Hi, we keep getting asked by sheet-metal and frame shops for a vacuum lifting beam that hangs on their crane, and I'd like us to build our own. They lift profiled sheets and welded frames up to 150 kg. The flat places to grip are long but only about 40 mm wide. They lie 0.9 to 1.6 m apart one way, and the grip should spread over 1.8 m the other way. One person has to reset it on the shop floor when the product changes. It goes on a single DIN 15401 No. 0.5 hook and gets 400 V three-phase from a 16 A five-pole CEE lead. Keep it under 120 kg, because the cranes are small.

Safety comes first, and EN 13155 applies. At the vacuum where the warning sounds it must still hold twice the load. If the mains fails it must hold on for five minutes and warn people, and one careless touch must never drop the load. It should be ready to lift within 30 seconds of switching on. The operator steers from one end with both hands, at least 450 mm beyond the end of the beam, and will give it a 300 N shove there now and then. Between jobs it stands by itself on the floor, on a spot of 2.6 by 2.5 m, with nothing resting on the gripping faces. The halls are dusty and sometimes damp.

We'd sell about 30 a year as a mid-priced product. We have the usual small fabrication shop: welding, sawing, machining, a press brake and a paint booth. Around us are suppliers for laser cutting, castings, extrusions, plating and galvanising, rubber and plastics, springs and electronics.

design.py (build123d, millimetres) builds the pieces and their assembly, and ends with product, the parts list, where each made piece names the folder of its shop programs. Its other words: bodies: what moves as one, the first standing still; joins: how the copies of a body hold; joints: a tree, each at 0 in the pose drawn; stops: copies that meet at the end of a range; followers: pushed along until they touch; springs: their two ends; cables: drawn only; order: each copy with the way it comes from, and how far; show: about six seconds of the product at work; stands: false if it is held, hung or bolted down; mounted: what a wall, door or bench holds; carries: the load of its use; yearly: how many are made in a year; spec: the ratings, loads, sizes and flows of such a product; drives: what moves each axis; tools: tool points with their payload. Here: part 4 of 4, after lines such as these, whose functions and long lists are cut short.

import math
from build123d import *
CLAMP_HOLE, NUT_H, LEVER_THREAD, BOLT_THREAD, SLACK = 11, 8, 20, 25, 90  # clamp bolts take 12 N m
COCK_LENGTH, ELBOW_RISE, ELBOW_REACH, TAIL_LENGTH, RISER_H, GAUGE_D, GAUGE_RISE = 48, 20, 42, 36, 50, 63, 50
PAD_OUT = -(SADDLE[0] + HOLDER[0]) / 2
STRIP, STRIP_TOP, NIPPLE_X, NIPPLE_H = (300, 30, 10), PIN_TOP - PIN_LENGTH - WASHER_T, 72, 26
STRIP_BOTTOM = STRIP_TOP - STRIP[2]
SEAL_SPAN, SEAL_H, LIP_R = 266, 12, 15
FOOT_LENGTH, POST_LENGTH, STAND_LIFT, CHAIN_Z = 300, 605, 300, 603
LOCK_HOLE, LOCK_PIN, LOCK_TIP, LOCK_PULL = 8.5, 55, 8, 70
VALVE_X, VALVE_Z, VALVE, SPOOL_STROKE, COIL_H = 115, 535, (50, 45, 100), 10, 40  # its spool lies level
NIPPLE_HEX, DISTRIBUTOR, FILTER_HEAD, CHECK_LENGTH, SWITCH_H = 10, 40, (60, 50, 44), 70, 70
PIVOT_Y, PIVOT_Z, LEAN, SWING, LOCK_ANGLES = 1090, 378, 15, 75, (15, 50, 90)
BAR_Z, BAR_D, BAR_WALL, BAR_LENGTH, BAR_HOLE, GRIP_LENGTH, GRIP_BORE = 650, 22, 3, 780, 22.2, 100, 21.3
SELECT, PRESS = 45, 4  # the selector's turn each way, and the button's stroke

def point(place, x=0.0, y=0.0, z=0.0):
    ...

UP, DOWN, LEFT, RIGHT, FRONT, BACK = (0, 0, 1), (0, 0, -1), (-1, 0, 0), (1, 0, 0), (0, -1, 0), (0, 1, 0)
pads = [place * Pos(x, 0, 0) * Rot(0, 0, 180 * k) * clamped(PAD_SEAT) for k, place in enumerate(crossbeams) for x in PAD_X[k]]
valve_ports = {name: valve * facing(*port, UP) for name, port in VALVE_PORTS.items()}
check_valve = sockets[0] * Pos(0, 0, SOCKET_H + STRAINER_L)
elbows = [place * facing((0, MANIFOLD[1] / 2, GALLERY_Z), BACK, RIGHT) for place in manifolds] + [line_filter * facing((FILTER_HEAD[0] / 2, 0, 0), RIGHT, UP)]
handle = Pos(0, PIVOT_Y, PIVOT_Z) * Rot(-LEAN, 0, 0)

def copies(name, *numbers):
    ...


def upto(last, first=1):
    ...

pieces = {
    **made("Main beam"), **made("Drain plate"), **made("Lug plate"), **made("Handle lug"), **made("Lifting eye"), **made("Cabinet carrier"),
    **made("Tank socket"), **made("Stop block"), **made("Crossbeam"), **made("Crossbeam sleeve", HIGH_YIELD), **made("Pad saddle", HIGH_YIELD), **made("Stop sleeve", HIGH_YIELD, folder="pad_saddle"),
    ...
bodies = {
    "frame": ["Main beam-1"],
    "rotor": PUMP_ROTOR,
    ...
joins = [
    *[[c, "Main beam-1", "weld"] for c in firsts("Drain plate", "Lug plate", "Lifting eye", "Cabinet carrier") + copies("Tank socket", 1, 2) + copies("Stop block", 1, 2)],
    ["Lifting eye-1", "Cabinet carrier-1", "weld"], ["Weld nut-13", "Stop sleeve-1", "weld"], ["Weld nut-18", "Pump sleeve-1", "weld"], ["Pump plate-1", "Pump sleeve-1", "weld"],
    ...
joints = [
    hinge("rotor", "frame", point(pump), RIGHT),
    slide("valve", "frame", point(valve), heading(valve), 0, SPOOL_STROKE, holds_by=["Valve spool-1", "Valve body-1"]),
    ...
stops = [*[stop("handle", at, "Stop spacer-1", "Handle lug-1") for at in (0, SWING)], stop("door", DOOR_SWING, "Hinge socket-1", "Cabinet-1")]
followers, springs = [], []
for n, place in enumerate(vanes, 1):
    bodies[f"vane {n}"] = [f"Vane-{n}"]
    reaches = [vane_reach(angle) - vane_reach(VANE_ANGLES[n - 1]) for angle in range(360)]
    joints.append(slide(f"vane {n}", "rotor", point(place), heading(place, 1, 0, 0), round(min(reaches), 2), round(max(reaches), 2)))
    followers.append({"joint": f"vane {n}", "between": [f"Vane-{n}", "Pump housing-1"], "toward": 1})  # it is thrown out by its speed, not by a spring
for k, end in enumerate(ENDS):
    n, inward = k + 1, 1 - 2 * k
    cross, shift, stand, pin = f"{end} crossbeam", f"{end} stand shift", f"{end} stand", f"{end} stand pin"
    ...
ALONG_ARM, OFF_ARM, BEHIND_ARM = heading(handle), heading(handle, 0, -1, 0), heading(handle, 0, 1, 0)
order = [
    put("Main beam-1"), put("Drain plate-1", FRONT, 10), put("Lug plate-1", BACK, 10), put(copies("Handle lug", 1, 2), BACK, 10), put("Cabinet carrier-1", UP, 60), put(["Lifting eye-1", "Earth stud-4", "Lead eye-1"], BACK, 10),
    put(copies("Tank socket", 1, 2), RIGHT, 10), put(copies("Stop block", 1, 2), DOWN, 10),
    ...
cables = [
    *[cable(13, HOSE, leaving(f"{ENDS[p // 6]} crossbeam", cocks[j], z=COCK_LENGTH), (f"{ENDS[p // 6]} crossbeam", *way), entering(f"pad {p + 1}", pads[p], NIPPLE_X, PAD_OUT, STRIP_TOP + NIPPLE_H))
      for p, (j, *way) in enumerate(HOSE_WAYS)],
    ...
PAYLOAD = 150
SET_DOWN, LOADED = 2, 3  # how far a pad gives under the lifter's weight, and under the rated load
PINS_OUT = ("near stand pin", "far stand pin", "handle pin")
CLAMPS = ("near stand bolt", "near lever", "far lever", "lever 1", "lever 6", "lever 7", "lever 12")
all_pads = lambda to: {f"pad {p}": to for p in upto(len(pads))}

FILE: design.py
product = {
    "name": "Vacuum lifting beam with twelve strip pads",
    "yearly": 30,
    "pieces": pieces, "bodies": bodies, "joins": joins, "joints": joints, "stops": stops, "followers": followers, "springs": springs, "cables": cables, "order": order,
    "drives": [
        {"joint": "rotor", "by": ["Motor stator-1", "Motor rotor-1"], "rated": 1.7, "peak": 3.7, "speed": 8400},
        {"joint": "valve", "by": ["Valve body-1", "Valve spool-1"], "rated": 30, "peak": 40, "speed": 100},
    ],
    "tools": [{"on": f"Pad strip-{p}", "at": point(place, 0, PAD_OUT, STRIP_BOTTOM - SEAL_H), "payload_kg": PAYLOAD / len(pads)} for p, place in enumerate(pads, 1)],
    "carries": [{"on": copies("Pad strip", *upto(len(pads))), "newtons": round(PAYLOAD * 9.81)}],
    "stands": False, "mounted": ["Lifting eye-1"],  # at work it hangs on the crane's hook; parked, it stands on its two feet
    "show": [
        {"move": {name: LOCK_PULL for name in PINS_OUT}, "seconds": 0.4},
        {"move": {"near stand": STAND_LIFT, "far stand": STAND_LIFT, "handle": LOCK_ANGLES[1] - LEAN}, "seconds": 1.2},
        {"move": {**{name: 0 for name in PINS_OUT}, **{name: SLACK for name in CLAMPS}}, "seconds": 0.4},
        {"move": {"near stand shift": 200, "near crossbeam": 220, "far crossbeam": -245, "saddle 1": -70, "saddle 6": 70, "saddle 7": -40, "saddle 12": 40}, "seconds": 1.2},
        {"move": {name: 0 for name in CLAMPS}, "seconds": 0.3},
        {"move": {"isolator": 90, "rotor": 360, **all_pads(SET_DOWN)}, "seconds": 0.7},
        {"move": {"selector": SELECT, "valve": SPOOL_STROKE, "rotor": 720}, "seconds": 0.4, "steady": True},
        {"move": {"selector": 0, "rotor": 1620, **all_pads(-LOADED)}, "seconds": 1, "steady": True},
        {"move": {"rotor": 2160, **all_pads(SET_DOWN)}, "seconds": 0.6, "steady": True},
        {"move": {"selector": -SELECT, "release": PRESS, "valve": 0, "rotor": 2520}, "seconds": 0.4, "steady": True},
    ],
    "spec": {
        "grams": 106000,  # an estimate from its tubes and units
        "volts": 400, "watts": 400,
        "loads": [{"on": "Grip bar-1", "newtons": 300, "way": way, "at": point(handle, BAR_LENGTH / 2 - GRIP_LENGTH / 2, 0, BAR_Z)} for way in (BEHIND_ARM, list(RIGHT))],
        "flows": [
            {"of": "air", "bar": 0.8, "in": point(valve_ports["tank"], z=-12), "out": point(valve_ports["pads"], z=-12), "open": {"valve": SPOOL_STROKE}, "shut": {"valve": 0}, "bore": 4},
            {"of": "air", "bar": 0.8, "in": point(elbows[2], ELBOW_REACH - 2, 0, ELBOW_RISE), "out": point(check_valve, z=CHECK_LENGTH - 2), "bore": 4},
            {"of": "air", "bar": 0.8, "in": point(pads[0], NIPPLE_X, PAD_OUT, STRIP_BOTTOM - 1), "out": point(pads[0], NIPPLE_X, PAD_OUT, STRIP_TOP + NIPPLE_H - 2), "bore": 4},
        ],
    },
}
